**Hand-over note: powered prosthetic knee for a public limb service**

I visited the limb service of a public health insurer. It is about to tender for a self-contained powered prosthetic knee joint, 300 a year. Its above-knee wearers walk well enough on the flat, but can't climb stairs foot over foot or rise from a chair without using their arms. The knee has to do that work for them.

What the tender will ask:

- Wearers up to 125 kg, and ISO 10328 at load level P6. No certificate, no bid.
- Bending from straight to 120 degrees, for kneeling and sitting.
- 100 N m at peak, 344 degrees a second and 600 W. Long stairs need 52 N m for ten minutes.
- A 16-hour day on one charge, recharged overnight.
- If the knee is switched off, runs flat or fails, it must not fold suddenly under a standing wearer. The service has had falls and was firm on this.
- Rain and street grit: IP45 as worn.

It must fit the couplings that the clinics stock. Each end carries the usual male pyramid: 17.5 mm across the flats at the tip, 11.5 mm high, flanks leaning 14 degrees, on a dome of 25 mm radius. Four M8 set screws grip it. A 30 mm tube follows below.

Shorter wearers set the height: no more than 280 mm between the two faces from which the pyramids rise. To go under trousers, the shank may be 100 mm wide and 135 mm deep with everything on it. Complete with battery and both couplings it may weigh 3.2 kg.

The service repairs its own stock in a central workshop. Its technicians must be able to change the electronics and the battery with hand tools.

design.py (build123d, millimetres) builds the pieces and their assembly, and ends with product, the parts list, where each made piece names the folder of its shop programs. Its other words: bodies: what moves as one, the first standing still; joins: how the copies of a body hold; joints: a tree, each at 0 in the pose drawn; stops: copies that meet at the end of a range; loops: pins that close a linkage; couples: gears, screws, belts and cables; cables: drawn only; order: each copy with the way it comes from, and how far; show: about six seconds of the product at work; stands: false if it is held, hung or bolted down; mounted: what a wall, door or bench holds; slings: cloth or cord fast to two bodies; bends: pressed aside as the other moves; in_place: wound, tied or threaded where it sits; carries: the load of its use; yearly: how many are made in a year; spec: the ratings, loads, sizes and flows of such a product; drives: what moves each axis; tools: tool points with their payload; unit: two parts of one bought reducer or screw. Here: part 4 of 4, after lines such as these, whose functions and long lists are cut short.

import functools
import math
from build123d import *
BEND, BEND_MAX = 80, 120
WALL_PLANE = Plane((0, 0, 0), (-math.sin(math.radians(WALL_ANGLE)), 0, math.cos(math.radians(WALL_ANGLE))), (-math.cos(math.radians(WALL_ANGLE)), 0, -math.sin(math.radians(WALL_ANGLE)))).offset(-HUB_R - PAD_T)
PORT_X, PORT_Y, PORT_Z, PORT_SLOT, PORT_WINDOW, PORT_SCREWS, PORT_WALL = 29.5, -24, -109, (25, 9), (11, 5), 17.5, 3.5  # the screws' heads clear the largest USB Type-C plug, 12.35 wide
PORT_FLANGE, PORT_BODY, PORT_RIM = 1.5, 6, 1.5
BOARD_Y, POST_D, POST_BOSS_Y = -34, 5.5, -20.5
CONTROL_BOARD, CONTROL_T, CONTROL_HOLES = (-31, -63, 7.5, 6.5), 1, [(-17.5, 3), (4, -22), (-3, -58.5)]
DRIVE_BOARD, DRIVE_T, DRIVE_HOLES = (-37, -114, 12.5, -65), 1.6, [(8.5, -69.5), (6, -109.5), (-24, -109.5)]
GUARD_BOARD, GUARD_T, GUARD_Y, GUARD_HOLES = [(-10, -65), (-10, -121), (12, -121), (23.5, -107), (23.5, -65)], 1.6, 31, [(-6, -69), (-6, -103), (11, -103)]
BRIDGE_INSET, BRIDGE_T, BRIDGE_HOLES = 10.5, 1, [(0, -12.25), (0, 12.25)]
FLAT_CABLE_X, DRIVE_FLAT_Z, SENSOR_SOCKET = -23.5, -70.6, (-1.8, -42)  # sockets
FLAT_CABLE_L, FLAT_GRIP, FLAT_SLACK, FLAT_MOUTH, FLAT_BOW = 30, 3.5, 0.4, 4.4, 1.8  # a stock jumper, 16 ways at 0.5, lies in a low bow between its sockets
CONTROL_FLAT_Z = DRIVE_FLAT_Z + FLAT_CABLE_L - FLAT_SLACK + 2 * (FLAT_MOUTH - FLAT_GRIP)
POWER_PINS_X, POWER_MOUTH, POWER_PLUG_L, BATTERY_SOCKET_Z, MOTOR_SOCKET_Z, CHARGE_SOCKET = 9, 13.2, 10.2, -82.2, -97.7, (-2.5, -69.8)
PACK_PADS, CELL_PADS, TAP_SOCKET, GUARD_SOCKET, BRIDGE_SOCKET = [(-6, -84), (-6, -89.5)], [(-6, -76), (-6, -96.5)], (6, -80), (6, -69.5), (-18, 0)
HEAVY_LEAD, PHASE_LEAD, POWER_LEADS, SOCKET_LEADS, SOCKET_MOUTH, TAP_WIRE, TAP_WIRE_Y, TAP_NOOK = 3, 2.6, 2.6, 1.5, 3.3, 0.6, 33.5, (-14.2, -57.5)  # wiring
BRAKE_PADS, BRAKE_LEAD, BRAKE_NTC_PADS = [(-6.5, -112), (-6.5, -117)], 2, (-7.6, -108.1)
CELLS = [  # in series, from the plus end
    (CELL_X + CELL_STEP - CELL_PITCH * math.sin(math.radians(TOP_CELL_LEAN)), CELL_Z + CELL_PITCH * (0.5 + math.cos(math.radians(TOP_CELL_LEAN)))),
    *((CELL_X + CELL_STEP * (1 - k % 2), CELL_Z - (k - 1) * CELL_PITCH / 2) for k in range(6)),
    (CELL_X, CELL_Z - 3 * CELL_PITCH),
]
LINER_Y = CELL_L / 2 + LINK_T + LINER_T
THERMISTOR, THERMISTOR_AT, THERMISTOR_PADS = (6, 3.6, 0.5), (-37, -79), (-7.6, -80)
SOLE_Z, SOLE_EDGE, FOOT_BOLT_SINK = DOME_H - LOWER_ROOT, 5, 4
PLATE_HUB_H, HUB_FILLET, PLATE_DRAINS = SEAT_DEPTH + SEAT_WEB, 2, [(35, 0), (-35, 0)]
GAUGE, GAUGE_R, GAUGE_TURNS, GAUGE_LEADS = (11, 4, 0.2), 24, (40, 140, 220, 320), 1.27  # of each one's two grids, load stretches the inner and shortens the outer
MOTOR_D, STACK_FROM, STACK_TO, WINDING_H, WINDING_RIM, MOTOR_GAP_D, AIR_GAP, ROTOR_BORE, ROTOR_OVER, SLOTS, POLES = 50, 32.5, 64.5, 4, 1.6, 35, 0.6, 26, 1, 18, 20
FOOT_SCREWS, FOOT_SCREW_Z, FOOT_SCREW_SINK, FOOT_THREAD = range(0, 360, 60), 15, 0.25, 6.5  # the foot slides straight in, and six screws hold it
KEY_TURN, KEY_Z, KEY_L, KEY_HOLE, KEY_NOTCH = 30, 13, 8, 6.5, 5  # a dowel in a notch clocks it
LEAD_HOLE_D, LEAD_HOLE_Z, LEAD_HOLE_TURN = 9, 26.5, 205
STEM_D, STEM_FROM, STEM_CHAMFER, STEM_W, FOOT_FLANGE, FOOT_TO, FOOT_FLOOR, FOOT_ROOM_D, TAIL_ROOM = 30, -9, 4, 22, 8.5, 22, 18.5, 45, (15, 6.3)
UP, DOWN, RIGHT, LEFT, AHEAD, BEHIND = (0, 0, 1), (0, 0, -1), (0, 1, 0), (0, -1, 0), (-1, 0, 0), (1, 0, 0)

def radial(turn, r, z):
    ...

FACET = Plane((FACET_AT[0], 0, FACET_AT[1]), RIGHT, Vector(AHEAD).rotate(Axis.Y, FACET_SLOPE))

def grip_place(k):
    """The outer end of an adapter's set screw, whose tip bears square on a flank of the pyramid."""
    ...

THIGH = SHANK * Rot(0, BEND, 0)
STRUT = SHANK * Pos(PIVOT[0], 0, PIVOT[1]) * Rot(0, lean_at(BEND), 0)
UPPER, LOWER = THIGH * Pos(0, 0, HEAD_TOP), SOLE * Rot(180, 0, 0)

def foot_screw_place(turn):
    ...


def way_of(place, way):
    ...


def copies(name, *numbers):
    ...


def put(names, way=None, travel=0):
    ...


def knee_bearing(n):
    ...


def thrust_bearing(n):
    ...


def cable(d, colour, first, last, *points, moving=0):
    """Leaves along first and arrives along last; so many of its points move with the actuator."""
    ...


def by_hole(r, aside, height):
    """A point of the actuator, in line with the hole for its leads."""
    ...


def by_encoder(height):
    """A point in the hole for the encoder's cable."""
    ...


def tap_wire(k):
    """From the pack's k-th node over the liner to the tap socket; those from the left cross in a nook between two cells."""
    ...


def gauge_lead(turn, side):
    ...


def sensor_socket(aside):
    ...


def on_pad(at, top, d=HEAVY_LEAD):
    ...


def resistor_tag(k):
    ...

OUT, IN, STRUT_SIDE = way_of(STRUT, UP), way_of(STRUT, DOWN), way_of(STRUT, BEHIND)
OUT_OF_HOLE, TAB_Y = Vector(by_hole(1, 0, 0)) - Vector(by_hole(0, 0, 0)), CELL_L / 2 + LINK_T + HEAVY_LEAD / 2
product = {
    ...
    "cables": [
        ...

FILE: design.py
        cable(0.6, "white", AHEAD, DOWN, on_pad(BRAKE_NTC_PADS, False, 0.6), (-18.5, 30.5, -112.5), resistor_tag(2)),  # the resistor's thermistor
        cable(1.8, "grey", IN, UP, by_encoder(FOOT_FLOOR), by_encoder(FOOT_FLANGE), (-30.5, -18.5, -172), (-28, -27, -167.5), (-25.5, -28.5, -150.5), (-24, -28.5, -133.5), (-25, -25.5, -115), (-20, -25, -100.5), (-12.5, -26, -83), (-10, -30, -69), (-9.5, -31.5, -58), sensor_socket(-3.5), moving=2),  # encoder
        cable(0.6, "white", IN, UP, by_hole(20, 2.5, STACK_FROM - WINDING_H), *(by_hole(r, 0, LEAD_HOLE_Z - 2.3) for r in (23.5, 28)), (-38.5, -20.5, -143.5), (-26, -25, -127.5), (-24, -25, -117), (-19, -23.5, -99), (-14, -24.5, -84.5), (-8, -30, -61), sensor_socket(1), moving=3),  # winding thermistor
        cable(1.8, "grey", (-1, 0, 0.3), UP, (BRIDGE_SOCKET[0] - SOCKET_MOUTH, 0, SOLE_Z + PLATE_HUB_H + BRIDGE_T + SOCKET_LEADS), (-29.5, -5, -185), (-29, -13, -177.5), (-26.5, -25, -168), (-23, -29, -150), (-22, -25.5, -131.5), (-23, -26, -115), (-16.5, -26, -98), (-10.5, -25.5, -83.5), (-8, -30, -69), (-7.5, -32.5, -57.5), sensor_socket(-1)),  # bridge
        cable(1.4, "grey", AHEAD, UP, (GUARD_SOCKET[0] - SOCKET_MOUTH, GUARD_Y - GUARD_T - SOCKET_LEADS, GUARD_SOCKET[1]), (-9.5, 16.5, -64.5), (-10.5, 8.5, -62), (-11, -5, -60.5), (-8.5, -29.5, -58), (-4.5, -32.5, -54.5), sensor_socket(3.5)),  # protection board
        cable(0.6, "white", BEHIND, (1, -0.1, 0), (THERMISTOR_AT[0] + THERMISTOR[0] / 2, LINER_Y + 0.3, THERMISTOR_AT[1]), (-24, LINER_Y, THERMISTOR_PADS[1]), (THERMISTOR_PADS[0], GUARD_Y + 0.3, THERMISTOR_PADS[1])),  # cell thermistor
        cable(
            0.3, "white", DOWN, DOWN, (FLAT_CABLE_X, BOARD_Y - CONTROL_T - 1, CONTROL_FLAT_Z - FLAT_MOUTH),
            (FLAT_CABLE_X, BOARD_Y - (CONTROL_T + DRIVE_T) / 2 - 1 - FLAT_BOW, (CONTROL_FLAT_Z + DRIVE_FLAT_Z) / 2), (FLAT_CABLE_X, BOARD_Y - DRIVE_T - 1, DRIVE_FLAT_Z + FLAT_MOUTH),
        ),  # flat, 16 ways
        *[
            cable(1.2, colour, RIGHT, BEHIND, (CHARGE_SOCKET[0] - 2.5 * k, BOARD_Y + 4.3, CHARGE_SOCKET[1]), *loop, (PORT_X - PORT_BODY, PORT_Y, PORT_Z + 0.8 * k))
            for k, colour, loop in (
                (1, "red", [(-3, -21, -69), (20, -16, -68), (23.5, -22, -78), (13.5, -24.5, -103.5)]),
                (-1, "black", [(0.5, -22.5, -69.5), (17, -15, -71), (22, -20, -77.5), (11, -25.5, -103)]),
            )
        ],
        cable(0.6, "white", RIGHT, BEHIND, (CHARGE_SOCKET[0], BOARD_Y + 4.3, CHARGE_SOCKET[1]), (-1, -21.5, -68), (18.5, -16, -69.5), (22.8, -21, -77.7), (12.3, -25, -103.3), (PORT_X - PORT_BODY, PORT_Y, PORT_Z)),  # the socket's CC line
        *[tap_wire(k) for k in range(len(CELLS) + 1)],
        *[gauge_lead(turn, side) for turn in GAUGE_TURNS for side in (1, 0, -1)],
    ],
    # The leads are laid as their pieces go in, and the four sensor leads form one harness that comes with the actuator. The boards are plugged while they stand tilted off the deck:
    # the leads have 20 mm of slack for it. The flat cable goes in last, when both are screwed down. The plugs are filled with silicone grease.
    # The relay board is soldered to the motor's leads on the bench, and comes with the actuator too.
    # The protection board keeps the battery's plug dead until the charger first wakes it
    "order": [
        {"group": "rotor", "steps": [
            put("Rotor shaft-1"),
            put(thrust_bearing(1), IN, 70),
            put(thrust_bearing(2), IN, 65),
            put("Lock ring-1", IN, 60),
            put("Motor rotor-1", IN, 55),
            put("Motor encoder ring-1", IN, 15),
            put(["Tail bearing inner ring-1", "Tail bearing outer ring-1"], IN, 10),
            {"group": "screw", "steps": [put(["Ball screw-1", "Ball nut-1"]), put("Tail washer-1", IN, 10), put("Tail screw-1", IN, 12)]},
            put("@screw", OUT, 70),
            put("Nut set screw-1", STRUT_SIDE, 8),
        ]},
        {"group": "foot", "steps": [
            put("Actuator foot-1"),
            put("Foot bush-1", RIGHT, 30),
            put("Foot bush-2", LEFT, 30),
            put("Housing dowel-1", way_of(STRUT * radial(KEY_TURN, 0, 0), UP), 10),
            put("Encoder sleeve-1", IN, 30),
            put("Motor encoder reader-1", OUT, 10),
            put(copies("Small screw", 1, 2), OUT, 10),
        ]},
        {"group": "eye", "steps": [put("Rod eye-1"), put("Eye bush-1", RIGHT, 15)]},
        {"group": "head", "steps": [
            put("Knee head-1"),
            put("Pyramid-2", way_of(THIGH, UP), 20),
            put("Pyramid washer-2", way_of(THIGH, DOWN), 40),
            put("Pyramid screw-2", way_of(THIGH, DOWN), 55),
            put("Knee axle-1", RIGHT, 50),
            put("Thrust washer-1", RIGHT, 12),
            put("Thrust washer-2", LEFT, 12),
            put("Knee seal-1", RIGHT, 12),
            put("Knee seal-2", LEFT, 12),
            put("Magnet holder-1", LEFT, 10),
            put("Knee magnet-1", LEFT, 5),
        ]},
        {"group": "linkage", "steps": [
            put("Motor housing-1"),
            put(["Motor stator-1", "Motor windings-1"], IN, 55),
            put("Grommet-1", OUT_OF_HOLE, 6),
            put("@rotor", OUT, 80),
            put("Actuator nose-1", OUT, 70),
            put("Wiper-1", OUT, 40),
            put("@foot", IN, 20),
            *[put(f"Housing screw-{k}", way_of(foot_screw_place(turn), UP), 10) for k, turn in enumerate(FOOT_SCREWS, 1)],
            put("@eye", OUT, 20),
            put("Eye dowel-1", RIGHT, 20),
            put("@head", way_of(THIGH, AHEAD), 30),
            put("Eye pin-1", RIGHT, 40),
            put("Pin cap-3", RIGHT, 12),
            put("Pin cap-4", LEFT, 12),
        ]},
        {"group": "battery", "steps": [
            put("Cell carrier-1"),
            put(copies("Cell", *range(1, 9)), LEFT, 60),
            put(copies("Cell ring", 1, 3, 5, 7), RIGHT, 5),
            put(copies("Cell ring", 2, 4, 6, 8), LEFT, 5),
            put(copies("Cell link", 1, 3, 5, 7), LEFT, 5),
            put([*copies("Cell link", 2, 4, 6), *copies("Cell tab", 1, 2)], RIGHT, 5),
            put("Cell liner-1", RIGHT, 5),
            put("Cell liner-2", LEFT, 5),
            put("Cell thermistor-1", RIGHT, 5),
            {"put": ["Right pack potting-1", "Left pack potting-1"], "in_place": "poured"},
        ]},
        {"group": "left half", "steps": [
            put("Left frame half-1"),
            put(knee_bearing(2), RIGHT, 35),
            put("Flexion pad-2", WALL_PLANE.z_dir, 5),
            put("Cable clip-1", RIGHT, 30),
            put("Charge socket-1", BEHIND, 20),
            put(copies("Small screw", 5, 6), BEHIND, 15),
        ]},
        {"group": "sensor", "steps": [
            put("Sensor plate-1"),
            put("Pyramid-1", DOWN, 20),
            put("Pyramid washer-1", UP, 10),
            put("Pyramid screw-1", UP, 20),
            put(copies("Strain gauge", 1, 2, 3, 4), UP, 12),
            put("Bridge board-1", UP, 10),
            put(copies("Small screw", 3, 4), UP, 10),
        ]},
        {"group": "panel", "steps": [
            put("Side panel-1"),
            put(["Button-1", "Heat pad-1", "Vent membrane-1"], RIGHT, 15),
            put(["Side badge-1", "Light pipe-1"], LEFT, 8),
        ]},

        {"group": "pylon", "steps": [put(["Tube adapter-1", "Tube adapter clamp-1"]), put("Pylon tube-1", DOWN, 25), put("Clamp screw-1", LEFT, 20)]},
        put("Right frame half-1"),
        put(knee_bearing(1), LEFT, 35),
        put(copies("Frame dowel", 1, 2), LEFT, 12),
        put("Flexion pad-1", WALL_PLANE.z_dir, 5),
        put("Grease plug-1", RIGHT, 8),
        put(["@battery", "Protection board-1", "Brake resistor-1"], LEFT, 45),  # wired together on the bench; the resistor goes on heat paste
        put(copies("Board screw", 7, 8, 9), LEFT, 40),
        put(copies("Resistor screw", 1, 2), LEFT, 45),
        put("Button screw-10", LEFT, 60),
        put("Carrier screw-1", RIGHT, 15),
        {"put": ["@linkage", "Relay board-1"], "path": [Vector(LEFT) * 20, Vector(DOWN) * 7, Vector(LEFT) * 40]},  # the board hangs on the motor's leads, and passes under the carrier's post
        put(copies("Board screw", 10, 11), LEFT, 55),
        put("@left half", LEFT, 40),
        put([*copies("Long frame screw", 1, 2, 3, 4), *copies("Short frame screw", 1, 2, 3)], RIGHT, 55),
        put(copies("Carrier screw", 2, 3), LEFT, 15),
        put("Pivot pin-1", RIGHT, 70),
        put("Pin cap-1", RIGHT, 15),
        put("Pin cap-2", LEFT, 15),
        put("Extension bumper-1", UP, 20),
        put(copies("Bumper spacer", 1, 2), UP, 20),
        put(copies("Button screw", 8, 9), UP, 20),
        put("Front badge-1", FACET.z_dir, 5),
        put(copies("Foot dowel", 1, 2), DOWN, 10),
        put("Foot ring-1", DOWN, 20),
        put("@sensor", DOWN, 25),
        put(copies("Foot bolt", *range(1, 9)), DOWN, 25),
        {"put": ["Sensor potting-1"], "in_place": "poured"},  # through the front drain, with the shank upright
        put(["Control board-1", "Drive board-1"], LEFT, 20),
        put(copies("Board screw", *range(1, 7)), LEFT, 12),
        put("Panel gasket-1", LEFT, 15),
        put("@panel", LEFT, 15),
        put(copies("Button screw", *range(1, 8)), LEFT, 20),
        {"put": ["Cover-1"], "in_place": "opened"},
        put("@pylon", DOWN, 25),
        put("Socket adapter-1", way_of(THIGH, UP), 25),
        *[put(f"Adapter set screw-{4 * end + k + 1}", way_of(place * grip_place(k), UP), 12) for end, place in enumerate((LOWER, UPPER)) for k in range(4)],
    ],
    "show": [
        {"move": {"knee": -BEND}, "seconds": 1.4},
        {"move": {"knee": 60 - BEND}, "seconds": 0.6},
        {"move": {"knee": -BEND}, "seconds": 0.5},
        {"move": {"knee": 60 - BEND}, "seconds": 0.6},
        {"move": {"knee": -BEND}, "seconds": 0.5},
        {"move": {"knee": BEND_MAX - BEND}, "seconds": 1.6},
        {"move": {"knee": 0}, "seconds": 0.8},
    ],
    "stands": False,
    "mounted": ["Pylon tube-1"],  # it stands in the adapter of a prosthetic foot, not on a bench
    "carries": [{"on": ["Socket adapter-1"], "newtons": 1230}],  # a wearer of 125 kg
    "spec": {
        "grams": 2700 + 170,
        "volts": 28.8, "watts": 600, "ip": 45, "run_hours": 16,  # IP45 with the cover on; what seeps down the rod's slot meets a potted pack, varnished boards and a potted load cell, and drains at the foot
        "loads": [{"joint": "knee", "newton_metres": 100}],
    },
}
